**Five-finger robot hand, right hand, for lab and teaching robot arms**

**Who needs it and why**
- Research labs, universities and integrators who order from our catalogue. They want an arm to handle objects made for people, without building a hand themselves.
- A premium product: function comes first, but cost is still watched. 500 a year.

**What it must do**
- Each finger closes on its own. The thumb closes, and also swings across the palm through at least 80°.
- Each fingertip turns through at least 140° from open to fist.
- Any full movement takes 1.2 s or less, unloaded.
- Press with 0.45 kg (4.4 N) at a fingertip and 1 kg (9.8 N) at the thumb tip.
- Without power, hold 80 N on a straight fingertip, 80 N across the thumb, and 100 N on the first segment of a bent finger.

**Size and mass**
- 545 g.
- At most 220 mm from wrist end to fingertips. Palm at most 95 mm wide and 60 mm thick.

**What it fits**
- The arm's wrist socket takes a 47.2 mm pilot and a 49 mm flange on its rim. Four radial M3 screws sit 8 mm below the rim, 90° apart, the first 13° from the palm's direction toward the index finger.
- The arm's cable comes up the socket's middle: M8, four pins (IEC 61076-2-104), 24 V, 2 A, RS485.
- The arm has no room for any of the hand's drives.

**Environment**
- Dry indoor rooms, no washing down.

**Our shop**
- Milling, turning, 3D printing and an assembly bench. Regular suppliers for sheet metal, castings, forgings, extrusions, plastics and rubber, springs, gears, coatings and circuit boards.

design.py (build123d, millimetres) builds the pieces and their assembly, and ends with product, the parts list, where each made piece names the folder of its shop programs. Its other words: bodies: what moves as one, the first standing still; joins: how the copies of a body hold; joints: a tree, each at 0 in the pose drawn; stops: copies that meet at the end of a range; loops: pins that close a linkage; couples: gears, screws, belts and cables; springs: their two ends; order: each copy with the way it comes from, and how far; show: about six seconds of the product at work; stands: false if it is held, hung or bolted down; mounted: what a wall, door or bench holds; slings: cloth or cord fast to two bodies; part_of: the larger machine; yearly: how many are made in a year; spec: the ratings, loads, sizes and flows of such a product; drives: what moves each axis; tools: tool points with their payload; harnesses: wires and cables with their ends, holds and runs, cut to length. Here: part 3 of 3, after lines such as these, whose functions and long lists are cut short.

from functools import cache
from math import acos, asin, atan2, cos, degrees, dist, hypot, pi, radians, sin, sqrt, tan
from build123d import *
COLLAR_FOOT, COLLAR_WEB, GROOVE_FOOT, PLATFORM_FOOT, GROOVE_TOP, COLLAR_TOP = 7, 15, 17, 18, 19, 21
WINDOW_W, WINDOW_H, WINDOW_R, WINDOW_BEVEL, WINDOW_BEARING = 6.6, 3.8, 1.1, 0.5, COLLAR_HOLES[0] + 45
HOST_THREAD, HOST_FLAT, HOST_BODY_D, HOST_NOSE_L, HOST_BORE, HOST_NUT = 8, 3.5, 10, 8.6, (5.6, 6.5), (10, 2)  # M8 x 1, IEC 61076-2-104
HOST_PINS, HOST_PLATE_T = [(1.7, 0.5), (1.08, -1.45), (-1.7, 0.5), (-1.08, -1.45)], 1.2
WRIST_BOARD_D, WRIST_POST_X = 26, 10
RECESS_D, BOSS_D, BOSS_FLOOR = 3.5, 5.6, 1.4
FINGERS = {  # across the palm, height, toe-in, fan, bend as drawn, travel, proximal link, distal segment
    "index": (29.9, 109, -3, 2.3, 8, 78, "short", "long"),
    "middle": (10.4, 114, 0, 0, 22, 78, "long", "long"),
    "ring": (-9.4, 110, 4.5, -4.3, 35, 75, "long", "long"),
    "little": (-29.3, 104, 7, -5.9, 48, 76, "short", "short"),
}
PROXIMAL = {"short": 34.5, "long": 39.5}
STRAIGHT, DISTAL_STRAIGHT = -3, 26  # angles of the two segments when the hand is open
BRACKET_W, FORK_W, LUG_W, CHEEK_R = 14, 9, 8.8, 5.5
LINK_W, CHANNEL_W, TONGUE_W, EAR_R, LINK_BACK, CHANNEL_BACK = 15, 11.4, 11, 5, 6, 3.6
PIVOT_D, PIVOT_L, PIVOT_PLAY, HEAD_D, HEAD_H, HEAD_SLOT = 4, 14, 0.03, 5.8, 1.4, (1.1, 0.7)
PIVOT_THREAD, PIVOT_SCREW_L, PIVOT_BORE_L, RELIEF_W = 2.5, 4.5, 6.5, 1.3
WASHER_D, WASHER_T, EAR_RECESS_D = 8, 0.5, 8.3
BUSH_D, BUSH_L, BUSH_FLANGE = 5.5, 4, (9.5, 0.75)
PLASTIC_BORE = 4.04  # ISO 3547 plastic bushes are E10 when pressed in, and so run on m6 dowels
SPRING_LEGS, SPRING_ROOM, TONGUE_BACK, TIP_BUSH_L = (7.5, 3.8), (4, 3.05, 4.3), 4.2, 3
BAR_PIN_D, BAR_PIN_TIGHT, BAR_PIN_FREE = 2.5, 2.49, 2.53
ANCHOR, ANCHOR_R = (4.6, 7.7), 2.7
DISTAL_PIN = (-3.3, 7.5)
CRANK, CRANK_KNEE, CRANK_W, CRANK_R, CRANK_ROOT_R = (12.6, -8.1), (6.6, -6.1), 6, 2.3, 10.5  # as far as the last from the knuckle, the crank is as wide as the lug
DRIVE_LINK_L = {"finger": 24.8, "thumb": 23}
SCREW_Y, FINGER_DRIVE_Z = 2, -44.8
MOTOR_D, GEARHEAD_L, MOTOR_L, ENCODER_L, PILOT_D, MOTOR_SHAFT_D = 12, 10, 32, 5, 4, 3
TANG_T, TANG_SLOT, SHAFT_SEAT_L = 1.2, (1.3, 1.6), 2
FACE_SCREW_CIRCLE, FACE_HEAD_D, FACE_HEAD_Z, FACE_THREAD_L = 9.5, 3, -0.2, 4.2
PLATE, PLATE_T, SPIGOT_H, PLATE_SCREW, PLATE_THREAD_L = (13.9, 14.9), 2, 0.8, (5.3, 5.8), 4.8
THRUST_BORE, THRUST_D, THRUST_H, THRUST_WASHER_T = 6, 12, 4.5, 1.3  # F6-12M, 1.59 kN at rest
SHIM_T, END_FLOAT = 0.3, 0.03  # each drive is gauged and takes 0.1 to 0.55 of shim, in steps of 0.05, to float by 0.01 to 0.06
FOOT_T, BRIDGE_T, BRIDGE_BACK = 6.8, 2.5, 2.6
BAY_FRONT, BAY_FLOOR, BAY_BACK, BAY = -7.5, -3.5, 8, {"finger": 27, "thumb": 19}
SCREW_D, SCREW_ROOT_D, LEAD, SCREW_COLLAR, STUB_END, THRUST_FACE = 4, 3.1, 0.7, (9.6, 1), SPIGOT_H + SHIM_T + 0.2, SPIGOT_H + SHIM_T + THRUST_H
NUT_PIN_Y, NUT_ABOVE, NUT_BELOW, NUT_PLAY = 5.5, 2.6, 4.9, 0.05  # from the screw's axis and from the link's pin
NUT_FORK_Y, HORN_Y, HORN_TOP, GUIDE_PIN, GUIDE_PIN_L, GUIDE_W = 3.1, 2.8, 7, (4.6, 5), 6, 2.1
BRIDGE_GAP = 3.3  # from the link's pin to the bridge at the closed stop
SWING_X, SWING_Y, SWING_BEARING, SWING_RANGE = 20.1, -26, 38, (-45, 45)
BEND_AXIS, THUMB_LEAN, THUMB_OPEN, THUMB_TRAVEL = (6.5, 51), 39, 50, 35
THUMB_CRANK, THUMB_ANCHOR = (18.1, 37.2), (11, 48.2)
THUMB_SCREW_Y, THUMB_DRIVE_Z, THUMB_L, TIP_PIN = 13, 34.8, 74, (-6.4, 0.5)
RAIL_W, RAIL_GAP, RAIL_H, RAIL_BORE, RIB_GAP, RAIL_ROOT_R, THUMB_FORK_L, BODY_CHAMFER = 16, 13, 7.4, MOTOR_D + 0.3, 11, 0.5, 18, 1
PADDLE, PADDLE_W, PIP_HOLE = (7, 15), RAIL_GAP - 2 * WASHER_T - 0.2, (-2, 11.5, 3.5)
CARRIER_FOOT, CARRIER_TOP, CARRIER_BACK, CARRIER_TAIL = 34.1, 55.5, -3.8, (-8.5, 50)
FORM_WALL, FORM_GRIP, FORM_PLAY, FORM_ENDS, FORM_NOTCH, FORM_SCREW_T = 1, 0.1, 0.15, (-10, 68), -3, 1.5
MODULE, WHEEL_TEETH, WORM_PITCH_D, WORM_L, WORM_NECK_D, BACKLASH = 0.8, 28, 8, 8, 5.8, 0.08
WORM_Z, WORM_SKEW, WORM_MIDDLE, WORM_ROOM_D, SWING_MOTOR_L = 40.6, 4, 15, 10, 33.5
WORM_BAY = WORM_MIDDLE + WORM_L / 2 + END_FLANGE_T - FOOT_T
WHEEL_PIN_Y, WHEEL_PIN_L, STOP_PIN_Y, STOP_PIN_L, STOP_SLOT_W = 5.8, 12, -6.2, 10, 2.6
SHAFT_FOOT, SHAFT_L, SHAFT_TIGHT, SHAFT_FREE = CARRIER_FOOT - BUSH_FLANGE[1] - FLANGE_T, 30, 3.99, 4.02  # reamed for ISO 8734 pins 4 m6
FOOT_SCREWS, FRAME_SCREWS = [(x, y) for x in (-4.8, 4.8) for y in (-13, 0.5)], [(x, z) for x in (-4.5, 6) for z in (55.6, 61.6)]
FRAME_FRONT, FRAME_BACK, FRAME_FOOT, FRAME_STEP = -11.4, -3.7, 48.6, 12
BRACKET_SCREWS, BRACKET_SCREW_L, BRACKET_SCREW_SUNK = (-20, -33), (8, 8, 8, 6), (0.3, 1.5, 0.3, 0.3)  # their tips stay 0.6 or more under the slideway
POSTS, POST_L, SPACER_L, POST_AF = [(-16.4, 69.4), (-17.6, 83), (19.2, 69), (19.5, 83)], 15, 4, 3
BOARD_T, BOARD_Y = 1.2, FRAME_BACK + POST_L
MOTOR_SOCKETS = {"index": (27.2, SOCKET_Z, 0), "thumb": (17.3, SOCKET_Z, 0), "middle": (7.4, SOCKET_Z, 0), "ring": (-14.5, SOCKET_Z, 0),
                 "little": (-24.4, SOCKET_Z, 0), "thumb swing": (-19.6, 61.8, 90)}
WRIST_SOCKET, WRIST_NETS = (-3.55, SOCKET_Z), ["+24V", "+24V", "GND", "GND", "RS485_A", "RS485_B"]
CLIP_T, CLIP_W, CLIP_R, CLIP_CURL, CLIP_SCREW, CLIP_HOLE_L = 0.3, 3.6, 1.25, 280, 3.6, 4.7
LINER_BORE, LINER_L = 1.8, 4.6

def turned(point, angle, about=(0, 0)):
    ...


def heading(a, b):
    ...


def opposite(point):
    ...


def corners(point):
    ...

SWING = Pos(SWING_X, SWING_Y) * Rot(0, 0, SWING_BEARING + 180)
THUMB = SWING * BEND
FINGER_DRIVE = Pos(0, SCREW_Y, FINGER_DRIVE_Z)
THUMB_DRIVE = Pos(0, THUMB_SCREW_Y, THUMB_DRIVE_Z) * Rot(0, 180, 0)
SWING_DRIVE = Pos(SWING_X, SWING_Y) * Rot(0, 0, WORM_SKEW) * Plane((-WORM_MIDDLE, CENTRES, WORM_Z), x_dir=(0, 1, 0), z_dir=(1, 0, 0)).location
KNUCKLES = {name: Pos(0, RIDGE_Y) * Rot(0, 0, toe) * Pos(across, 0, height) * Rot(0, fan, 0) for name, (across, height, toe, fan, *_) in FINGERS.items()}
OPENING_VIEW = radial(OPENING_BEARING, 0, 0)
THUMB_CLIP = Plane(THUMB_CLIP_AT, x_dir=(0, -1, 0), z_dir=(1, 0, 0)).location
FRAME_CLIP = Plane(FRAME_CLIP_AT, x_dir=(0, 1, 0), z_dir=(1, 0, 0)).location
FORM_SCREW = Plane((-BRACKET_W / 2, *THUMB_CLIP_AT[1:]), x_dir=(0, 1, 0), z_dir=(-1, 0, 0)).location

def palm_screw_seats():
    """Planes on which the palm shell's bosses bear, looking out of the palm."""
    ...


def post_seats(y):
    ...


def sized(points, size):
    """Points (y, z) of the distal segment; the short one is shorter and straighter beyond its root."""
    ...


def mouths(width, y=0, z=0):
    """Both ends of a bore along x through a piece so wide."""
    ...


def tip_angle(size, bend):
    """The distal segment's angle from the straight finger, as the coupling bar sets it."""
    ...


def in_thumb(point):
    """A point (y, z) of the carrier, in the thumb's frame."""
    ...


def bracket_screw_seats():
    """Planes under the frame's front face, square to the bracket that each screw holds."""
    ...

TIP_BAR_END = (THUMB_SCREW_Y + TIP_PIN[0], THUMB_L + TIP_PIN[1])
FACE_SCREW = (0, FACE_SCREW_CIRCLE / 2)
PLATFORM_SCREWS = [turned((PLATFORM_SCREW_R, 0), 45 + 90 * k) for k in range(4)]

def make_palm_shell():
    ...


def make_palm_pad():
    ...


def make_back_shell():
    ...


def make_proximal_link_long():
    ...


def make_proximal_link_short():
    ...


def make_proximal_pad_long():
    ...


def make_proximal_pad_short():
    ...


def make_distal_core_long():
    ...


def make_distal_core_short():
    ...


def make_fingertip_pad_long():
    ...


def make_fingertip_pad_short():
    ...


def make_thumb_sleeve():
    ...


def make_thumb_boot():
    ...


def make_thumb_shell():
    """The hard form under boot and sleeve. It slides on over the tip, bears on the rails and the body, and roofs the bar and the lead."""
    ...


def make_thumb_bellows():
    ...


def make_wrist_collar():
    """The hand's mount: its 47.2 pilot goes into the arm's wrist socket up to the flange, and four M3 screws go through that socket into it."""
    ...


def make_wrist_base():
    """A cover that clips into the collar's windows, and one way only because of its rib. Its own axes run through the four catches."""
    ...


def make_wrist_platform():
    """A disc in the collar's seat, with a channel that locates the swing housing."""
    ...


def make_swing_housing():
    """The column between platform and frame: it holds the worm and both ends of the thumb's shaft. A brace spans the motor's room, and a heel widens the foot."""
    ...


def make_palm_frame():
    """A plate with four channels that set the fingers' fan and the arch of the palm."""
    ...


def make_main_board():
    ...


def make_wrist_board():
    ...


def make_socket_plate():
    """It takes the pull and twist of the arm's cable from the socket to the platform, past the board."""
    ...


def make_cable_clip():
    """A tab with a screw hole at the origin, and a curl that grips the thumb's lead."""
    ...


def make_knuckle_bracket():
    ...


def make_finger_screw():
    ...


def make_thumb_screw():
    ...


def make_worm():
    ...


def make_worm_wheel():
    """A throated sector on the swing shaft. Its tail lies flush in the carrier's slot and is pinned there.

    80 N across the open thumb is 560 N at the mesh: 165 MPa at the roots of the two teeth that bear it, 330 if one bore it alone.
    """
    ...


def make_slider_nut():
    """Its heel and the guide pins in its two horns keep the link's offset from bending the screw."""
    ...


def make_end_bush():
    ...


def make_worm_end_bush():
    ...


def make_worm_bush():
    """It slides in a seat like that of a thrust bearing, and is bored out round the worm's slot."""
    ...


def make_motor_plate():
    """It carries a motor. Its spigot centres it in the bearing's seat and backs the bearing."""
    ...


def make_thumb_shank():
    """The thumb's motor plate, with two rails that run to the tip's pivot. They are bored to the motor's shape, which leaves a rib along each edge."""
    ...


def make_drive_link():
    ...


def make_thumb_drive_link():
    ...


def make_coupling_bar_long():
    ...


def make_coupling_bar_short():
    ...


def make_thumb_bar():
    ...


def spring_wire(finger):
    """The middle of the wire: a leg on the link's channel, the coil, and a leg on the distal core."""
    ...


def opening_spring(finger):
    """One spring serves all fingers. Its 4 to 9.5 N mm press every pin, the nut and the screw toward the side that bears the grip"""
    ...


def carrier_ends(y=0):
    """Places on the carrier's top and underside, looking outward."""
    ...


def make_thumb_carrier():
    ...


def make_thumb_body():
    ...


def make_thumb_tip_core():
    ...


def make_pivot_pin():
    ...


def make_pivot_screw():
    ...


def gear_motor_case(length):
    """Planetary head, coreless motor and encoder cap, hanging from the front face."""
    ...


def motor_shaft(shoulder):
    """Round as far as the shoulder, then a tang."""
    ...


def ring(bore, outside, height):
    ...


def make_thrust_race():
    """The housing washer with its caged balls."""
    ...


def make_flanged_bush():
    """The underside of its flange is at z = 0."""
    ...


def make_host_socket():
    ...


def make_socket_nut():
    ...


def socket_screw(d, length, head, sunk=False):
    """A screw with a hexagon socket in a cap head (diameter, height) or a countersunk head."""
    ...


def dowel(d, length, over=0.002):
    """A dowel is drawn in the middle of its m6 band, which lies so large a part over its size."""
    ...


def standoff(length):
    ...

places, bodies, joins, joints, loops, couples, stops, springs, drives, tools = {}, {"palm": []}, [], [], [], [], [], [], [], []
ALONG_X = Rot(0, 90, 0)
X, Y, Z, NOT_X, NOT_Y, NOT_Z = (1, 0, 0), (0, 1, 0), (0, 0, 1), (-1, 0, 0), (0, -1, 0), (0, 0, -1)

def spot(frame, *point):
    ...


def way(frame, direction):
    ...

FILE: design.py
def fit(piece, body, place, into=None, join="press"):
    places.setdefault(piece, []).append(place)
    copy = f"{piece}-{len(places[piece])}"
    bodies.setdefault(body, []).append(copy)
    if into:
        joins.append([copy, into, join])
    return copy


def put(copies, frame=Location(), side=None, travel=20):
    step = {"put": [copies] if isinstance(copies, str) else list(copies)}
    return step | {"from": way(frame, side), "travel": travel} if side else step


def joint(name, on, moves, frame, axis=X, kind="hinge", **more):
    joints.append({"name": name, "type": kind, "on": on, "moves": moves, "at": spot(frame, 0, 0, 0), "axis": way(frame, axis), **more})


def close_loop(first, second, frame):
    loops.append({"between": [first, second], "at": spot(frame, 0, 0, 0), "axis": way(frame, X)})


def spanning(frame, a, b):
    """The place of a flat link from pin a to pin b, both (y, z)."""
    return frame * Plane.YZ.location * Pos(*a) * Rot(0, 0, heading(a, b))


def fit_pin(size, body, frame, into, kind="Pin"):
    return put(fit(f"{kind} {size[0]}x{size[1]}", body, frame * ALONG_X * Pos(0, 0, -size[1] / 2), into), frame, X)


def fit_bushes(body, frame, width, into, piece="Bush", length=BUSH_L):
    return [put(fit(piece, body, frame * Rot(0, 90 * side, 0) * Pos(0, 0, width / 2 - length), into), frame, (side, 0, 0), 10) for side in (1, -1)]


def fit_pivot(body, frame, slot_angle, washers=True):
    """A slotted pin from one side and its screw from the other."""
    steps = []
    for piece, side in (("Pivot pin", 1), ("Pivot screw", -1)):
        seat = frame * Rot(slot_angle, 0, 0) * Rot(0, 90 * side, 0) * Pos(0, 0, PIVOT_L / 2)
        if washers:
            steps.append(put(fit("Shim washer", body, seat * Pos(0, 0, -WASHER_T)), frame, (side, 0, 0)))
        steps.append(put(fit(piece, body, seat), frame, (side, 0, 0)))
    return steps


def fit_clip(body, seat, curl_inward=False):
    place = seat * Pos(0, 0, CLIP_T) * Rot(180, 0, 0) if curl_inward else seat
    clip = fit("Cable clip", body, place)
    liner = fit("Clip liner", body, place * Pos(CLIP_SCREW, LINER_L / 2, CLIP_T + CLIP_R) * Rot(90, 0, 0), clip)
    return [{"group": f"{body} clip", "steps": [put(clip), put(liner, place, Y, 8)]}, put(f"@{body} clip", seat, Z, 5),
            put(fit("Clip screw", body, seat * Pos(0, 0, CLIP_T)), seat, Z)]


def fit_motor(name, on, frame, motor_piece, plate_piece, **rating):
    """The motor on its plate, as a cartridge, and the four screws that hold it."""
    turning, face = f"{name} spindle", frame * Pos(0, 0, -PLATE_T)
    motor = [fit(motor_piece, on, face), fit(f"{motor_piece} shaft", turning, face)]
    face_screws = [fit("Face screw", on, frame * Pos(x, y, FACE_HEAD_Z)) for x, y in opposite(FACE_SCREW)]
    plate_screws = [fit("Cap screw M1.6", on, face * Pos(x, y) * Rot(180, 0, 0)) for x, y in corners(PLATE_SCREW)]
    joint(turning, on, turning, frame, Z)
    drives.append({"joint": name, "by": motor, **rating})
    cartridge = {"group": f"{name} motor", "steps": [put(motor), put(fit(plate_piece, on, frame), frame, Z, 50), put(face_screws, frame, Z)]}
    return [cartridge, put(f"@{name} motor", frame, NOT_Z, 50), put(plate_screws, frame, NOT_Z, 50)]


def fit_shim(on, frame):
    """The shim under a motor plate's spigot, which sets the end float of a screw or the worm."""
    return put(fit("Float shim", on, frame * Pos(0, 0, SPIGOT_H)), frame, NOT_Z)


def fit_screw(name, on, housing, frame, kind):
    """End bush, lead screw, thrust bearing and shim. Gives the screw and the steps before and after the nut."""
    bush = fit("End bush", on, frame * Pos(0, 0, FOOT_T + BAY[kind]), housing)
    screw = fit(f"{kind.title()} screw", f"{name} spindle", frame)
    thrust = [fit("Thrust washer", f"{name} spindle", frame * Pos(0, 0, THRUST_FACE - THRUST_WASHER_T), screw), fit("Thrust race", on, frame * Pos(0, 0, SPIGOT_H + SHIM_T))]
    return screw, put(bush, frame, NOT_Z, BAY[kind] + 12), [put(screw, frame, NOT_Z, BAY[kind] + 12), put(thrust, frame, NOT_Z), fit_shim(on, frame)]


def fit_worm(housing):
    """The worm runs between two bronze bushes, each of which takes its thrust one way: 560 N, under 50 MPa, with 80 N across the open thumb."""
    frame, turning = SWING_DRIVE, "thumb swing spindle"
    worm = fit("Worm", turning, frame)
    couples.append({"follows": turning, "drive": "thumb swing", "ratio": -WHEEL_TEETH, "between": [worm, "Worm wheel-1"]})
    return [put(fit("Worm end bush", "palm", frame * Pos(0, 0, FOOT_T + WORM_BAY), housing), frame, NOT_Z, 40), put(worm, frame, NOT_Z, 40),
            put(fit("Worm bush", "palm", frame * Pos(0, 0, SPIGOT_H + SHIM_T)), frame, NOT_Z), fit_shim("palm", frame),
            *fit_motor("thumb swing", "palm", frame, "Swing motor", "Motor plate", rated=1, peak=1.3, speed=90)]


def fit_slider(name, on, housing, frame, drive, screw, link_piece, crank, pin):
    """The nut, and the drive link from its pin to the crank; both (y, z) in frame. Gives the steps before and after the screw."""
    nut_body, link_body, at_pin = f"{name} nut", f"{name} link", frame * Pos(0, *pin)
    height = (drive.inverse() * at_pin).position.Z
    nut = fit("Slider nut", nut_body, drive * Pos(0, 0, height))
    link = fit(link_piece, link_body, spanning(frame, pin, crank))
    slider = {"group": f"{name} slider", "steps": [put(nut), put(link, frame, Y), fit_pin((2, 8), nut_body, at_pin, nut)]}
    seats = [drive * Pos(0, 0, height) * mouth for mouth in mouths(BRACKET_W - 2 * GUIDE_PIN_L, *GUIDE_PIN)]  # pressed flush with the flanks, they stay clear of the link
    guides = [put(fit(f"Pin 2x{GUIDE_PIN_L}", nut_body, seat, nut), seat, Z, 10) for seat in seats]
    ends = [round(z - height, 2) for z in (FOOT_T + NUT_BELOW, FOOT_T + BAY["finger" if on == "palm" else "thumb"] - BRIDGE_GAP)]
    joint(nut_body, on, nut_body, drive * Pos(0, 0, height), Z, "slide", range=ends)
    joint(link_body, nut_body, link_body, at_pin)
    stops.append({"joint": nut_body, "at": ends[0], "between": [nut, housing]})  # zero; it also bears the load on a straight finger
    stops.append({"joint": nut_body, "at": ends[1], "between": [guides[0]["put"][0], housing]})
    couples.append({"follows": f"{name} spindle", "drive": nut_body, "ratio": -360 / LEAD, "between": [screw, nut]})
    return [slider, put(f"@{name} slider", frame, Y)], guides


def fit_finger(name):
    """One finger with its drive, as a module."""
    *_, bend, travel, size, tip = FINGERS[name]
    knuckle, length, lower, upper, bar_body = KNUCKLES[name], PROXIMAL[size], f"{name} proximal", f"{name} distal", f"{name} bar"
    middle, crank, curl = turned((0, length), bend), turned(CRANK, bend), tip_angle(size, bend)
    pin = SCREW_Y + NUT_PIN_Y, crank[1] - sqrt(DRIVE_LINK_L["finger"] ** 2 - (crank[0] - SCREW_Y - NUT_PIN_Y) ** 2)
    proximal, distal, drive = knuckle * Rot(bend, 0, 0), knuckle * Pos(0, *middle) * Rot(curl, 0, 0), knuckle * FINGER_DRIVE

    bracket = fit("Knuckle bracket", "palm", knuckle)
    channel = fit(f"Proximal link {size}", lower, proximal)
    pad = fit(f"Proximal pad {size}", lower, proximal, channel, "glue")
    core = fit(f"Distal core {tip}", upper, distal)
    pulp = fit(f"Fingertip pad {tip}", upper, distal, core, "overmould")
    bar = fit(f"Coupling bar {size}", bar_body, spanning(knuckle, ANCHOR, turned(DISTAL_PIN, curl, middle)))
    joint(name, "palm", lower, knuckle, range=[STRAIGHT - bend, STRAIGHT + travel - bend])
    joint(f"{name} tip", lower, upper, distal)
    joint(bar_body, upper, bar_body, distal * Pos(0, *DISTAL_PIN))
    screw, bush, spindle = fit_screw(name, "palm", bracket, drive, "finger")
    motor = fit_motor(name, "palm", drive, "Bend motor", "Motor plate", rated=0.68, peak=0.88, speed=travel)
    slider, guides = fit_slider(name, "palm", bracket, knuckle, drive, screw, "Drive link", crank, pin)
    close_loop(bar_body, "palm", knuckle * Pos(0, *ANCHOR))
    close_loop(f"{name} link", lower, knuckle * Pos(0, *crank))
    tools.append({"on": pulp, "at": spot(distal, 0, *sized([(-4.6, 42)], tip)[0]), "payload_kg": 0.45})
    coil, wire = distal * Plane.YZ.location, spring_wire(name)
    spring = fit(f"{name.title()} torsion spring", upper, coil)
    springs.append({"copy": spring, "from": [lower, spot(coil, *wire[0] @ 0)], "to": [upper, spot(coil, *wire[-1] @ 1)]})

    tip_steps = [put(core), put(pulp, distal, NOT_Y), *fit_bushes(upper, distal, TONGUE_W, core, "Tip bush", TIP_BUSH_L), put(spring, distal, NOT_Y),
                 put(bar, distal, NOT_Y), fit_pin((BAR_PIN_D, 10), upper, distal * Pos(0, *DISTAL_PIN), core, "Grooved pin")]
    finger_steps = [put(channel), *fit_bushes(lower, knuckle, LUG_W, channel), {"group": f"{name} tip", "steps": tip_steps},
                    put(f"@{name} tip", places[f"Coupling bar {size}"][-1], X, 50), *fit_pivot(lower, distal, 70, washers=False), put(pad, proximal, NOT_Y, 4)]
    return {"group": name, "steps": [
        put(bracket), bush, *slider, *spindle, *motor, *guides, {"group": f"{name} finger", "steps": finger_steps}, put(f"@{name} finger", knuckle, Z, 30),
        *fit_pivot("palm", knuckle, 110), fit_pin((BAR_PIN_D, 14), "palm", knuckle * Pos(0, *ANCHOR), bracket),
        fit_pin((2, 6), lower, knuckle * Pos(0, *crank), channel)]}

def fit_thumb():
    """The thumb on its carrier, without skins."""
    crank, anchor, tip = in_thumb(THUMB_CRANK), in_thumb(THUMB_ANCHOR), THUMB * Pos(0, THUMB_SCREW_Y, THUMB_L)
    pin = THUMB_SCREW_Y + NUT_PIN_Y, crank[1] + sqrt(DRIVE_LINK_L["thumb"] ** 2 - (crank[0] - THUMB_SCREW_Y - NUT_PIN_Y) ** 2)
    carrier = fit("Thumb carrier", "thumb carrier", SWING)
    body = fit("Thumb body", "thumb", THUMB)
    core = fit("Thumb tip core", "thumb distal", tip)
    bar = fit("Thumb bar", "thumb bar", spanning(THUMB, anchor, TIP_BAR_END))
    wheel = fit("Worm wheel", "thumb carrier", SWING * Pos(0, 0, WORM_Z))
    joint("thumb swing", "palm", "thumb carrier", SWING * Pos(0, 0, WORM_Z), NOT_Z, range=list(SWING_RANGE))
    joint("thumb", "thumb carrier", "thumb", THUMB, range=[THUMB_LEAN - THUMB_OPEN, THUMB_LEAN - THUMB_OPEN + THUMB_TRAVEL])
    # The tip turns on a pin, and the sleeve, which is fast to both its sides, bends with it
    joint("thumb tip", "thumb", "thumb distal", tip, flexes="Thumb sleeve-1")
    joint("thumb bar", "thumb distal", "thumb bar", tip * Pos(0, *TIP_PIN))
    screw, bush, spindle = fit_screw("thumb", "thumb", body, THUMB * THUMB_DRIVE, "thumb")
    motor = fit_motor("thumb", "thumb", THUMB * THUMB_DRIVE, "Thumb motor", "Thumb shank", rated=1.8, peak=2.3, speed=THUMB_TRAVEL)
    slider, guides = fit_slider("thumb", "thumb", body, THUMB, THUMB * THUMB_DRIVE, screw, "Thumb drive link", crank, pin)
    close_loop("thumb bar", "thumb carrier", THUMB * Pos(0, *anchor))
    close_loop("thumb link", "thumb carrier", THUMB * Pos(0, *crank))
    tools.append({"on": core, "at": spot(tip, 0, -11, PADDLE[1]), "payload_kg": 1})
    tip_steps = [put(core), *fit_bushes("thumb distal", tip, PADDLE_W, core, "Plastic bush")]
    carrier_steps = [put(carrier), *fit_bushes("thumb carrier", THUMB, LUG_W, carrier), put(bar, THUMB, Z), fit_pin((2, 8), "thumb carrier", THUMB * Pos(0, *anchor), carrier),
                     put(wheel, SWING, NOT_Y), put(fit("Pin 2.5x12", "thumb carrier", SWING * Pos(0, WHEEL_PIN_Y, CARRIER_FOOT), carrier), side=NOT_Z),
                     *[put(fit("Flanged bush", "thumb carrier", SWING * end, carrier), end, Z, 8) for end in carrier_ends()]]
    joins.append(["Pin 2.5x12-1", wheel, "press"])
    return {"group": "thumb", "steps": [
        put(body), bush, *slider, *spindle, *motor, *guides, *fit_clip("thumb", THUMB * THUMB_CLIP, curl_inward=True),
        {"group": "thumb tip", "steps": tip_steps}, put("@thumb tip", THUMB, NOT_Y, 30),
        put([fit("Shim washer", "thumb", tip * mouth) for mouth in mouths(RAIL_GAP - 2 * WASHER_T)], THUMB, Y), fit_pin((4, 16), "thumb", tip, "Thumb shank-1"),
        {"group": "carrier", "steps": carrier_steps}, put("@carrier", THUMB, NOT_Y, 40),
        *fit_pivot("thumb", THUMB, 0), fit_pin((2, 6), "thumb distal", tip * Pos(0, *TIP_PIN), core),
        fit_pin((2, 8), "thumb carrier", THUMB * Pos(0, *crank), carrier)]}


def fit_inlet():
    """The wrist board, which takes socket and lead on the bench, and the plate that the socket is nutted in."""
    under = Pos(0, 0, PLATFORM_FOOT) * Rot(180, 0, 0)
    face = under * Pos(0, 0, SPACER_L + BOARD_T)
    front = face * Pos(0, 0, SPACER_L + HOST_PLATE_T)
    pair = lambda piece, level: put([fit(piece, "palm", level * Pos(x, y)) for x, y in opposite((WRIST_POST_X, 0))], side=NOT_Z)
    board = fit("Wrist board", "palm", under * Pos(0, 0, SPACER_L))
    return [pair("Spacer", under), {"group": "wrist board", "steps": [put(board), put(fit("Host socket", "palm", face, board, "solder"), side=NOT_Z)]},
            put("@wrist board", side=NOT_Z), pair("Spacer", face), put(fit("Socket plate", "palm", face * Pos(0, 0, SPACER_L)), side=NOT_Z),
            put(fit("Socket nut", "palm", front), side=NOT_Z), pair("Cap screw M2", front)]


def fit_hand():
    """The whole order of assembly."""
    housing, frame = fit("Swing housing", "palm", Location()), fit("Palm frame", "palm", Location())
    fingers, thumb = [fit_finger(name) for name in FINGERS], fit_thumb()
    upside_down = Rot(180, 0, 0)
    stop = fit("Pin 2.5x10", "thumb carrier", SWING * Pos(0, STOP_PIN_Y, SHAFT_FOOT + SHAFT_L - STOP_PIN_L), "Thumb carrier-1")
    stops.extend({"joint": "thumb swing", "at": end, "between": [stop, housing]} for end in SWING_RANGE)
    on_posts = lambda piece, y: put([fit(piece, "palm", seat.location) for seat in post_seats(y)], side=Y)
    return [
        put(housing),
        *fit_worm(housing),
        put(fit("Wrist platform", "palm", Pos(0, 0, PLATFORM_FOOT)), side=NOT_Z),
        put([fit("Countersunk screw M2.5x8", "palm", Pos(x, y, PLATFORM_FOOT) * upside_down) for x, y in FOOT_SCREWS], side=NOT_Z),
        put(frame, side=Y),
        put([fit("Cap screw M2.5", "palm", Pos(x, FRAME_FRONT + 2.5, z) * Rot(-90, 0, 0)) for x, z in FRAME_SCREWS], side=Y),
        on_posts("Board post", FRAME_BACK),
        *[step for k, finger in enumerate(fingers) for step in (
            finger, put(f"@{finger['group']}", KNUCKLES[finger["group"]], Z, 150),
            put([fit(f"Countersunk screw M2x{BRACKET_SCREW_L[k]}", "palm", seat.location) for seat in bracket_screw_seats()[2 * k:2 * k + 2]], KNUCKLES[finger["group"]], NOT_Y))],
        thumb, {"put": ["@thumb"], "path": [way(SWING_DRIVE, (-3, 0, 0)), way(SWING, (0, 30, 0))]},  # the wheel meets the worm square on
        put(fit(f"Pin 4x{SHAFT_L}", "palm", SWING * Pos(0, 0, SHAFT_FOOT), housing), side=Z, travel=36), put(stop, side=Z, travel=12),  # both are pressed flush
        *fit_clip("palm", FRAME_CLIP),
        put(fit("Main board", "palm", Plane((0, BOARD_Y, 0), x_dir=NOT_X, z_dir=Y).location), side=Y),
        on_posts("Spacer", BOARD_Y + BOARD_T),
        *fit_inlet(),
        {"group": "palm shell", "steps": [put(fit("Palm shell", "palm", Location())), put(fit("Palm pad", "palm", Location(), "Palm shell-1", "glue"), side=NOT_Y, travel=40),
                                          put(fit("Thumb bellows", "thumb", OPENING_VIEW.location, "Palm shell-1", "snap"), OPENING_VIEW.location, Z, 50)]},
        {"put": ["@palm shell"], "path": [[0, -20, 0], [20, -10, 10], [24, -16, 22], [10, -16, 16], [30, -30, 24]]},  # threaded over the thumb
        *[put(fit("Cap screw M1.6", "palm", seat.offset(BOSS_FLOOR).location), side=NOT_Y) for seat in palm_screw_seats()],
        put(fit("Thumb shell", "thumb", THUMB), THUMB, Z, 110),
        put(fit("Cap screw M1.6", "thumb", THUMB * FORM_SCREW * Pos(0, 0, FORM_SCREW_T)), THUMB, NOT_X),
        put(fit("Thumb boot", "thumb", THUMB, "Thumb shell-1", "snap"), THUMB, Z, 110),
        put(fit("Thumb sleeve", "thumb", THUMB, "Thumb shell-1"), THUMB, Z, 70),
        put(fit("Back shell", "palm", Location()), side=Y, travel=30),
        on_posts("Cap screw M2", BOARD_Y + BOARD_T + SPACER_L + BOSS_FLOOR),
        put(fit("Wrist collar", "palm", Location()), side=NOT_Z),
        put([fit("Countersunk screw M2.5x6", "palm", Pos(x, y, COLLAR_WEB) * upside_down) for x, y in PLATFORM_SCREWS], side=NOT_Z),
        put(fit("Wrist base", "palm", Rot(0, 0, WINDOW_BEARING), "Wrist collar-1", "snap"), side=NOT_Z),
    ]


def copies(piece, shape):
    return [place * shape for place in places[piece]]


order = fit_hand()

if __name__ == "__main__":
    assembly = Compound(children=[
        *copies("Palm shell", make_palm_shell()),  # Palm shell
        *copies("Palm pad", make_palm_pad()),  # Palm pad
        *copies("Back shell", make_back_shell()),  # Back shell
        *copies("Wrist collar", make_wrist_collar()),  # Wrist collar
        *copies("Wrist base", make_wrist_base()),  # Wrist base
        *copies("Wrist platform", make_wrist_platform()),  # Wrist platform
        *copies("Swing housing", make_swing_housing()),  # Swing housing
        *copies("Palm frame", make_palm_frame()),  # Palm frame
        *copies("Knuckle bracket", make_knuckle_bracket()),  # Knuckle bracket
        *copies("Proximal link long", make_proximal_link_long()),  # Proximal link long
        *copies("Proximal link short", make_proximal_link_short()),  # Proximal link short
        *copies("Proximal pad long", make_proximal_pad_long()),  # Proximal pad long
        *copies("Proximal pad short", make_proximal_pad_short()),  # Proximal pad short
        *copies("Distal core long", make_distal_core_long()),  # Distal core long
        *copies("Distal core short", make_distal_core_short()),  # Distal core short
        *copies("Fingertip pad long", make_fingertip_pad_long()),  # Fingertip pad long
        *copies("Fingertip pad short", make_fingertip_pad_short()),  # Fingertip pad short
        *copies("Coupling bar long", make_coupling_bar_long()),  # Coupling bar long
        *copies("Coupling bar short", make_coupling_bar_short()),  # Coupling bar short
        *copies("Index torsion spring", opening_spring("index")),  # Index torsion spring
        *copies("Middle torsion spring", opening_spring("middle")),  # Middle torsion spring
        *copies("Ring torsion spring", opening_spring("ring")),  # Ring torsion spring
        *copies("Little torsion spring", opening_spring("little")),  # Little torsion spring
        *copies("Drive link", make_drive_link()),  # Drive link
        *copies("Thumb drive link", make_thumb_drive_link()),  # Thumb drive link
        *copies("Slider nut", make_slider_nut()),  # Slider nut
        *copies("Finger screw", make_finger_screw()),  # Finger screw
        *copies("Thumb screw", make_thumb_screw()),  # Thumb screw
        *copies("End bush", make_end_bush()),  # End bush
        *copies("Motor plate", make_motor_plate()),  # Motor plate
        *copies("Pivot pin", make_pivot_pin()),  # Pivot pin
        *copies("Pivot screw", make_pivot_screw()),  # Pivot screw
        *copies("Worm", make_worm()),  # Worm
        *copies("Worm wheel", make_worm_wheel()),  # Worm wheel
        *copies("Worm bush", make_worm_bush()),  # Worm bush
        *copies("Worm end bush", make_worm_end_bush()),  # Worm end bush
        *copies("Thumb carrier", make_thumb_carrier()),  # Thumb carrier
        *copies("Thumb body", make_thumb_body()),  # Thumb body
        *copies("Thumb shank", make_thumb_shank()),  # Thumb shank
        *copies("Thumb shell", make_thumb_shell()),  # Thumb shell
        *copies("Thumb tip core", make_thumb_tip_core()),  # Thumb tip core
        *copies("Thumb bar", make_thumb_bar()),  # Thumb bar
        *copies("Thumb sleeve", make_thumb_sleeve()),  # Thumb sleeve
        *copies("Thumb boot", make_thumb_boot()),  # Thumb boot
        *copies("Thumb bellows", make_thumb_bellows()),  # Thumb bellows
        *copies("Socket plate", make_socket_plate()),  # Socket plate
        *copies("Cable clip", make_cable_clip()),  # Cable clip
        *copies("Main board", make_main_board()),  # Main board
        *copies("Wrist board", make_wrist_board()),  # Wrist board
        *copies("Bend motor", gear_motor_case(MOTOR_L)),  # Bend motor
        *copies("Thumb motor", gear_motor_case(MOTOR_L)),  # Thumb motor
        *copies("Swing motor", gear_motor_case(SWING_MOTOR_L)),  # Swing motor
        *copies("Bend motor shaft", motor_shaft(PLATE_T + STUB_END + SHAFT_SEAT_L - SHIM_T)),  # Bend motor shaft
        *copies("Thumb motor shaft", motor_shaft(PLATE_T + STUB_END + SHAFT_SEAT_L - SHIM_T)),  # Thumb motor shaft
        *copies("Swing motor shaft", motor_shaft(PLATE_T + STUB_END - SHIM_T)),  # Swing motor shaft
        *copies("Thrust race", make_thrust_race()),  # Thrust race
        *copies("Thrust washer", ring(THRUST_BORE, THRUST_D - 0.2, THRUST_WASHER_T)),  # Thrust washer
        *copies("Flanged bush", make_flanged_bush()),  # Flanged bush
        *copies("Plastic bush", ring(PLASTIC_BORE, BUSH_D, BUSH_L)),  # Plastic bush
        *copies("Bush", ring(PIVOT_D, BUSH_D, BUSH_L)),  # Bush
        *copies("Tip bush", ring(PIVOT_D, BUSH_D, TIP_BUSH_L)),  # Tip bush
        *copies("Float shim", ring(THRUST_BORE + 0.1, THRUST_D - 0.1, SHIM_T)),  # Float shim
        *copies("Shim washer", ring(PIVOT_D + 0.05, WASHER_D, WASHER_T)),  # Shim washer
        *copies("Pin 2x6", dowel(2, 6)),  # Pin 2x6
        *copies("Pin 2x8", dowel(2, 8)),  # Pin 2x8
        *copies("Pin 2.5x10", dowel(BAR_PIN_D, STOP_PIN_L)),  # Pin 2.5x10
        *copies("Pin 2.5x12", dowel(BAR_PIN_D, WHEEL_PIN_L)),  # Pin 2.5x12
        *copies("Pin 2.5x14", dowel(BAR_PIN_D, 14)),  # Pin 2.5x14
        *copies("Pin 4x16", dowel(4, 16)),  # Pin 4x16
        *copies("Pin 4x30", dowel(4, SHAFT_L)),  # Pin 4x30
        *copies("Grooved pin 2.5x10", dowel(BAR_PIN_D, 10, 0)),  # Grooved pin 2.5x10
        *copies("Clip liner", ring(LINER_BORE, 2 * CLIP_R + 0.1, LINER_L)),  # Clip liner
        *copies("Face screw", socket_screw(1.6, 5, (FACE_HEAD_D, 0), sunk=True)),  # Face screw
        *copies("Clip screw", socket_screw(1.6, 3, (3, 1.6))),  # Clip screw
        *copies("Cap screw M1.6", socket_screw(1.6, 5, (3, 1.6))),  # Cap screw M1.6
        *copies("Cap screw M2", socket_screw(2, 4, (3.8, 2))),  # Cap screw M2
        *copies("Cap screw M2.5", socket_screw(2.5, 8, (4.5, 2.5))),  # Cap screw M2.5
        *copies("Countersunk screw M2x6", socket_screw(2, 6, (4.48, 0), sunk=True)),  # Countersunk screw M2x6
        *copies("Countersunk screw M2x8", socket_screw(2, 8, (4.48, 0), sunk=True)),  # Countersunk screw M2x8
        *copies("Countersunk screw M2.5x6", socket_screw(2.5, 6, (5.6, 0), sunk=True)),  # Countersunk screw M2.5x6
        *copies("Countersunk screw M2.5x8", socket_screw(2.5, 8, (5.6, 0), sunk=True)),  # Countersunk screw M2.5x8
        *copies("Host socket", make_host_socket()),  # Host socket
        *copies("Socket nut", make_socket_nut()),  # Socket nut
        *copies("Board post", standoff(POST_L)),  # Board post
        *copies("Spacer", standoff(SPACER_L)),  # Spacer
    ])

SHELL, SOFT, BRIGHT, STEEL = "#455163 plastic", "#455163 rubber", "polished stainless steel", "stainless steel"
ALU, DARK, HARD, BRONZE = "aluminium", "black anodised aluminium", "dark grey anodised aluminium", "bronze"
MADE = {
    ("PC-ABS", SHELL): ["Palm shell", "Back shell"],
    ("TPU", SOFT): ["Palm pad", "Proximal pad long", "Proximal pad short"],  # 60 Shore A
    ("PA6", SHELL): ["Wrist base"],
    ("PA12", "dark grey plastic"): ["Thumb shell"],
    ("aluminium 6061-T6", "polished aluminium"): ["Wrist collar"],
    ("PA6-GF30", SHELL): ["Distal core long", "Distal core short"],
    ("aluminium 6061-T6", ALU): ["Thumb tip core"],
    ("aluminium 7075-T6", ALU): ["Wrist platform", "Swing housing", "Thumb carrier", "Motor plate", "Thumb shank"],
    ("aluminium 7075-T6", HARD): ["Knuckle bracket", "Thumb body", "Proximal link long", "Proximal link short"],
    ("aluminium 6061-T6", DARK): ["Palm frame"],
    ("silicone", SOFT): ["Fingertip pad long", "Fingertip pad short", "Thumb sleeve", "Thumb boot", "Thumb bellows"],  # 40 Shore A
    ("stainless spring steel 301", STEEL): ["Coupling bar long", "Coupling bar short", "Drive link", "Thumb drive link", "Thumb bar",
                                            *(f"{name.title()} torsion spring" for name in FINGERS)],
    ("stainless steel 304", STEEL): ["Cable clip", "Socket plate"],
    ("phosphor bronze", BRONZE): ["Slider nut", "End bush", "Worm wheel", "Worm bush", "Worm end bush"],
    ("case-hardening steel 16MnCr5", "polished steel"): ["Worm"],
    ("stainless steel 303", STEEL): ["Finger screw", "Thumb screw"],  # all 303 is cold-drawn bar
    ("stainless steel 303", BRIGHT): ["Pivot pin", "Pivot screw"],
    ("FR4", "green plastic"): ["Main board", "Wrist board"],
}


def thread(male, d, pitch, start, end):
    return {"male": male, "d": d, "pitch": pitch, "from": list(start), "to": list(end)}


def gear_motor(piece, ratio, amps=0.47, grams=16):
    """12 V coreless motor: 26000 rpm free, 2 mN m rated, 2.6 at the driver's current limit; the longer swing motor gives 2.4 and 3.1.

    The gearheads give 83% (two stages) or 73% (three). With friction 0.1 in thread, guide, worm and bushes, a finger's nut pushes 71 N on a lever of 13.8 mm when
    open, 15.5 at most and 9.6 when closed, the thumb's 111 N on 16.5 to 18, and the worm 91 N on 11.2. The drives are rated at their shortest lever,
    and their speeds without load.
    """
    unit = {"bought": f"coreless gear motor 12 mm, 12 V {amps} A, planetary gearbox {ratio}:1 with ball-raced output, magnetic encoder", "material": "steel", "finish": "steel"}
    return {piece: unit | {"grams": grams, "threads": [thread(False, 1.6, 0.35, (x, y, 0), (x, y, -FACE_THREAD_L)) for x, y in opposite(FACE_SCREW)]},
            f"{piece} shaft": unit | {"grams": 0.5}}


def bought_standoff(length):
    return {"bought": f"male-female hexagon standoff M2 x {length} + 4, 3 across flats, brass", "material": "brass", "finish": "brass",
            "threads": [thread(True, 2, 0.4, (0, 0, 0), (0, 0, -4)), thread(False, 2, 0.4, (0, 0, length), (0, 0, length - 3.4))]}


# All screws, the pivot screws too, get a dry locking patch, and the guide pins of the nuts go in with retaining compound; lead screws, guides and the worm are greased.
THRUST = {"bought": "thrust ball bearing F6-12M, 6 x 12 x 4.5", "material": "bearing steel 100Cr6", "finish": "ground steel"}
pieces = {
    **{name: {"folder": name.lower().replace(" ", "_"), "material": material, "finish": finish} for (material, finish), names in MADE.items() for name in names},
    **gear_motor("Bend motor", 16), **gear_motor("Thumb motor", 25), **gear_motor("Swing motor", 60, 0.56, 18),
    "Thrust race": THRUST | {"grams": 1.3},
    "Thrust washer": THRUST | {"grams": 0.8},
    "Flanged bush": {"bought": "flanged plain bush 4 x 5.5 x 4, flange 9.5, plastic", "material": "filled pa6 with solid lubricant", "finish": "dark grey plastic", "grams": 0.12},
    "Plastic bush": {"bought": "plain bush 4 x 5.5 x 4, bore E10, plastic", "material": "filled pa6 with solid lubricant", "finish": "dark grey plastic", "grams": 0.06},
    **{name: {"bought": f"wrapped composite bush 4 x 5.5 x {length}", "material": "steel lined with bronze and PTFE", "finish": "bronze", "grams": grams}
       for name, length, grams in (("Bush", BUSH_L, 0.3), ("Tip bush", TIP_BUSH_L, 0.23))},
    "Float shim": {"bought": f"shim ring DIN 988 6 x 12 x {SHIM_T}, chosen at assembly", "material": "steel", "finish": "steel"},
    "Shim washer": {"bought": "shim ring DIN 988 4 x 8 x 0.5, stainless", "material": "stainless steel 304", "finish": BRIGHT},
    **{f"Pin {d}x{length}": {"bought": f"hardened dowel pin {d} m6 x {length}, ISO 8734", "material": "hardened steel, 60 HRC", "finish": "ground steel"}
       for d, length in ((2, 6), (2, 8), (BAR_PIN_D, STOP_PIN_L), (BAR_PIN_D, WHEEL_PIN_L), (4, 16), (4, SHAFT_L))},
    "Pin 2.5x14": {"bought": "hardened dowel pin 2.5 m6 x 14, stainless C1, ISO 8734", "material": "hardened stainless steel, 52 HRC", "finish": "ground steel"},  # it stands in the open
    "Grooved pin 2.5x10": {"bought": "half-length taper grooved pin DIN 1472 2.5 x 10, hardened", "material": "hardened steel, 45 HRC",
                           "finish": "steel"},
    "Clip liner": {"bought": f"silicone sleeving {LINER_BORE} x 0.4, cut to {LINER_L} and slit", "material": "silicone", "finish": "black rubber"},
    "Face screw": {"bought": "countersunk socket screw M1.6 x 5, head 3", "material": "steel", "finish": "steel", "threads": [thread(True, 1.6, 0.35, (0, 0, -0.7), (0, 0, -5))]},
    **{f"Cap screw M{d}": {"bought": f"ISO4762 M{d}x{length}", "finish": "blackened steel"} for d, length in ((1.6, 5), (2, 4), (2.5, 8))},
    **{f"Countersunk screw {size}": {"bought": f"ISO10642 {size}"} for size in ("M2x6", "M2x8", "M2.5x6", "M2.5x8")},  # class 10.9
    "Clip screw": {"bought": "ISO4762 M1.6x3", "finish": "blackened steel"},
    "Host socket": {"bought": "screw-locking M8 panel connector, 4 pins, male, 30 V 4 A, rear-mounted, with board tails", "material": "brass", "finish": "nickel", "grams": 4,
                    "threads": [thread(True, HOST_THREAD, 1, (0, 0, SPACER_L), (0, 0, SPACER_L + HOST_NOSE_L))]},
    "Socket nut": {"bought": "panel nut M8 x 1, 10 across flats, 2 high", "material": "brass", "finish": "nickel",
                   "threads": [thread(False, HOST_THREAD, 1, (0, 0, 0), (0, 0, HOST_NUT[1]))]},
    "Board post": bought_standoff(POST_L),
    "Spacer": bought_standoff(SPACER_L),
}
pieces["Pivot pin"]["threads"] = [thread(False, PIVOT_THREAD, 0.45, (0, 0, -PIVOT_L), (0, 0, PIVOT_SCREW_L + 1 - PIVOT_L))]
pieces["Pivot screw"]["threads"] = [thread(True, PIVOT_THREAD, 0.45, (0, 0, -RELIEF_W), (0, 0, -PIVOT_SCREW_L))]
pieces["Slider nut"]["threads"] = [thread(False, SCREW_D, LEAD, (0, 0, -NUT_BELOW), (0, 0, NUT_ABOVE))]
for kind, bay in BAY.items():
    pieces[f"{kind.title()} screw"]["threads"] = [thread(True, SCREW_D, LEAD, (0, 0, FOOT_T + 1), (0, 0, FOOT_T + bay - 0.6))]


def motor_nets(motor):
    """The six leads of a motor with its encoder, in the order of its plug."""
    name = motor.split()[-1].upper()
    return [f"{name}_M1", "+3V3", f"{name}_A", f"{name}_B", "GND", f"{name}_M2"]


def motor_lead(motor, copy, frame, out, via, length=MOTOR_L + PLATE_T, **holds):
    """A motor's own leads, from the side of its encoder cap to their socket."""
    cap, out = frame * Pos(0, 0, ENCODER_L / 2 - length), Vector(out)
    exit_at = Vector(out.X, out.Y).normalized() * MOTOR_D / 2
    ends = {"motor": {"on": copy, "by": "lead", "at": spot(cap, *exit_at), "out": way(cap, out.normalized()), "row": way(cap, exit_at.cross(Vector(Z)).normalized()), "pitch": 0.7},
            "board": {"board": "Main board-1", "ref": f"J{list(MOTOR_SOCKETS).index(motor) + 1}", "keyed": "numbered flags, 1 to 6 along the row of sockets"}}
    wires = [[net, f"motor.{k + 1}", f"board.{k + 1}", f"AWG32 flex {colour}", amps] for k, (net, (colour, amps)) in enumerate(zip(motor_nets(motor), MOTOR_WIRES))]
    return {"name": f"{motor.capitalize()} lead", "after": "Main board-1", "ends": ends, "holds": holds, "runs": [["motor", *via, "board"]], "wires": wires}


def clipped(number):
    liner = places["Clip liner"][number - 1]
    return {"by": f"Clip liner-{number}", "at": spot(liner, 0, 0, LINER_L / 2), "along": way(liner, Z)}


def finger_lead(number, finger, length):
    return motor_lead(finger, f"Bend motor-{number}", KNUCKLES[finger] * FINGER_DRIVE, Y, [length])


MOTOR_WIRES = [("red", 0.56), ("orange", 0.01), ("yellow", 0), ("green", 0), ("blue", 0.01), ("black", 0.56)]
WRIST_WIRES = [("red", 0.8), ("red", 0.8), ("black", 0.8), ("black", 0.8), ("yellow", 0.05), ("green", 0.05)]

# Rails: 24 V, 2 A from the arm's tool outlet, by the M8 socket J1, fuse F1 and clamp D1 of the wrist board and the wrist lead, to J7 of the main board;
#   from that, 12 V, 5 A from U9 for the motors, and 3.3 V, 0.2 A from U10 for controller U7, bus driver U8 and the encoders, which so outlast a trip of U9.
#   Clamp D2 on the 12 V takes what the motors give back as they slow.
# Motors, 0.47 A each and 0.61 A at the limit (swing 0.56 and 0.73), 2.9 and 3.8 A in all; U7 reads each current and holds their sum to 3 A.
#   Each lead carries its encoder's A and B too: index U1 J1, thumb U2 J2, middle U3 J3, ring U4 J4, little U5 J5, thumb swing U6 J6.
# The leads come on their motors, and the thumb's is laid in its two clips as these are fitted, before the board
# Screws and worm lock themselves, so there are no brakes. The arm's stop button cuts the tool outlet, and so all drives.
harnesses = [
    finger_lead(1, "index", 20), finger_lead(2, "middle", 15), finger_lead(3, "ring", 24), finger_lead(4, "little", 26),
    motor_lead("thumb swing", "Swing motor-1", SWING_DRIVE, (1, 0, -1.2), [22, [-33, 1, 45], "side", 27, [-32, 11, 62]], SWING_MOTOR_L + PLATE_T,
               side={"by": "tape", "on": "Bend motor-4", "at": spot(KNUCKLES["little"] * FINGER_DRIVE, -7.1, 0, -7), "along": way(KNUCKLES["little"], Z)}),
    motor_lead("thumb", "Thumb motor-1", THUMB * THUMB_DRIVE, (-0.5, -0.87, 4),
               [14.8, "side", 29.7, spot(THUMB, 3.4, 4.4, 32), "root", 57.5, spot(SWING, 2.4, 12, 59), spot(SWING, 0, 0, 62.5), [14, -11, 64], "chassis", 38, [18.4, -2, 49], [17.6, 9, 41]],
               side={"by": "tape", "on": "Thumb motor-1", "at": spot(THUMB, 3.3, 6.7, THUMB_DRIVE_Z + 15.5), "along": way(THUMB, NOT_Z)},
               root=clipped(1), chassis=clipped(2)),
    {"name": "Wrist lead", "after": "Wrist board-1",
     "ends": {"wrist": {"board": "Wrist board-1", "ref": "J2", "out": Z}, "main": {"board": "Main board-1", "ref": "J7", "after": "@wrist board"}},
     "runs": [{"via": ["wrist", 42, [0, 9.5, 22], [-2.5, 17, 36], "main"], "cover": "twisted"}],
     "wires": [[net, f"wrist.{k + 1}", f"main.{k + 1}", f"AWG26 PTFE {colour}", amps] for k, (net, (colour, amps)) in enumerate(zip(WRIST_NETS, WRIST_WIRES))]},
]


def pose(index, middle, ring_finger, little, swing, lean):
    """Joint values for knuckle angles from straight, the thumb's swing and its lean from upright."""
    knuckles = {name: angle + STRAIGHT - FINGERS[name][4] for name, angle in zip(FINGERS, (index, middle, ring_finger, little))}
    return knuckles | {"thumb swing": swing, "thumb": THUMB_LEAN - lean}


product = {
    "name": "Five-finger dexterous robot hand",
    "yearly": 500,
    "pieces": pieces,
    "bodies": bodies,
    # The sleeve is stretched over the thumb's shell and tip; the cuff of the bellows takes silicone adhesive
    "joins": [*joins, ["Thumb sleeve-1", "Thumb tip core-1", "press"], ["Thumb bellows-1", "Palm pad-1", "press"], ["Thumb bellows-1", "Thumb boot-1", "glue"]],
    "slings": [["Thumb bellows-1", "palm", "thumb"]],  # a thin gaiter that is fast to both, and folds between them
    "joints": joints,
    "loops": loops,
    "couples": couples,
    "stops": stops,
    "springs": springs,
    "drives": drives,
    "tools": tools,
    "harnesses": harnesses,
    "order": order,
    "show": [
        {"move": pose(0, 0, 0, 0, -45, 50), "seconds": 1.2},
        {"move": pose(31, 33, 60, 66, 40, 25), "seconds": 1.4},
        {"move": pose(5, 5, 5, 5, -30, 50), "seconds": 1},
        {"move": pose(62, 68, 72, 76, -30, 26), "seconds": 1.4},
        {"move": {name: 0 for name in (*FINGERS, "thumb swing", "thumb")}, "seconds": 1},
    ],
    "stands": False,
    "mounted": ["Wrist collar-1"],
    "part_of": "robot arm",
    "spec": {"grams": 545, "volts": 24, "watts": 48, "mates": [["Wrist collar-1", "M3"]], "loads": [  # borne without power: 8 kg on a fingertip or across the thumb, 10 kg in a bent finger
        {"on": "Thumb tip core-1", "newtons": 80, "at": tools[-1]["at"], "way": way(THUMB, X)},
        {"on": "Distal core long-1", "newtons": 80, "at": tools[0]["at"], "way": way(places["Distal core long"][0], Y)},
        {"on": "Proximal link short-2", "newtons": 100, "at": spot(places["Proximal link short"][1], 0, -EAR_R, 22), "way": way(places["Proximal link short"][1], Y)}]},
}
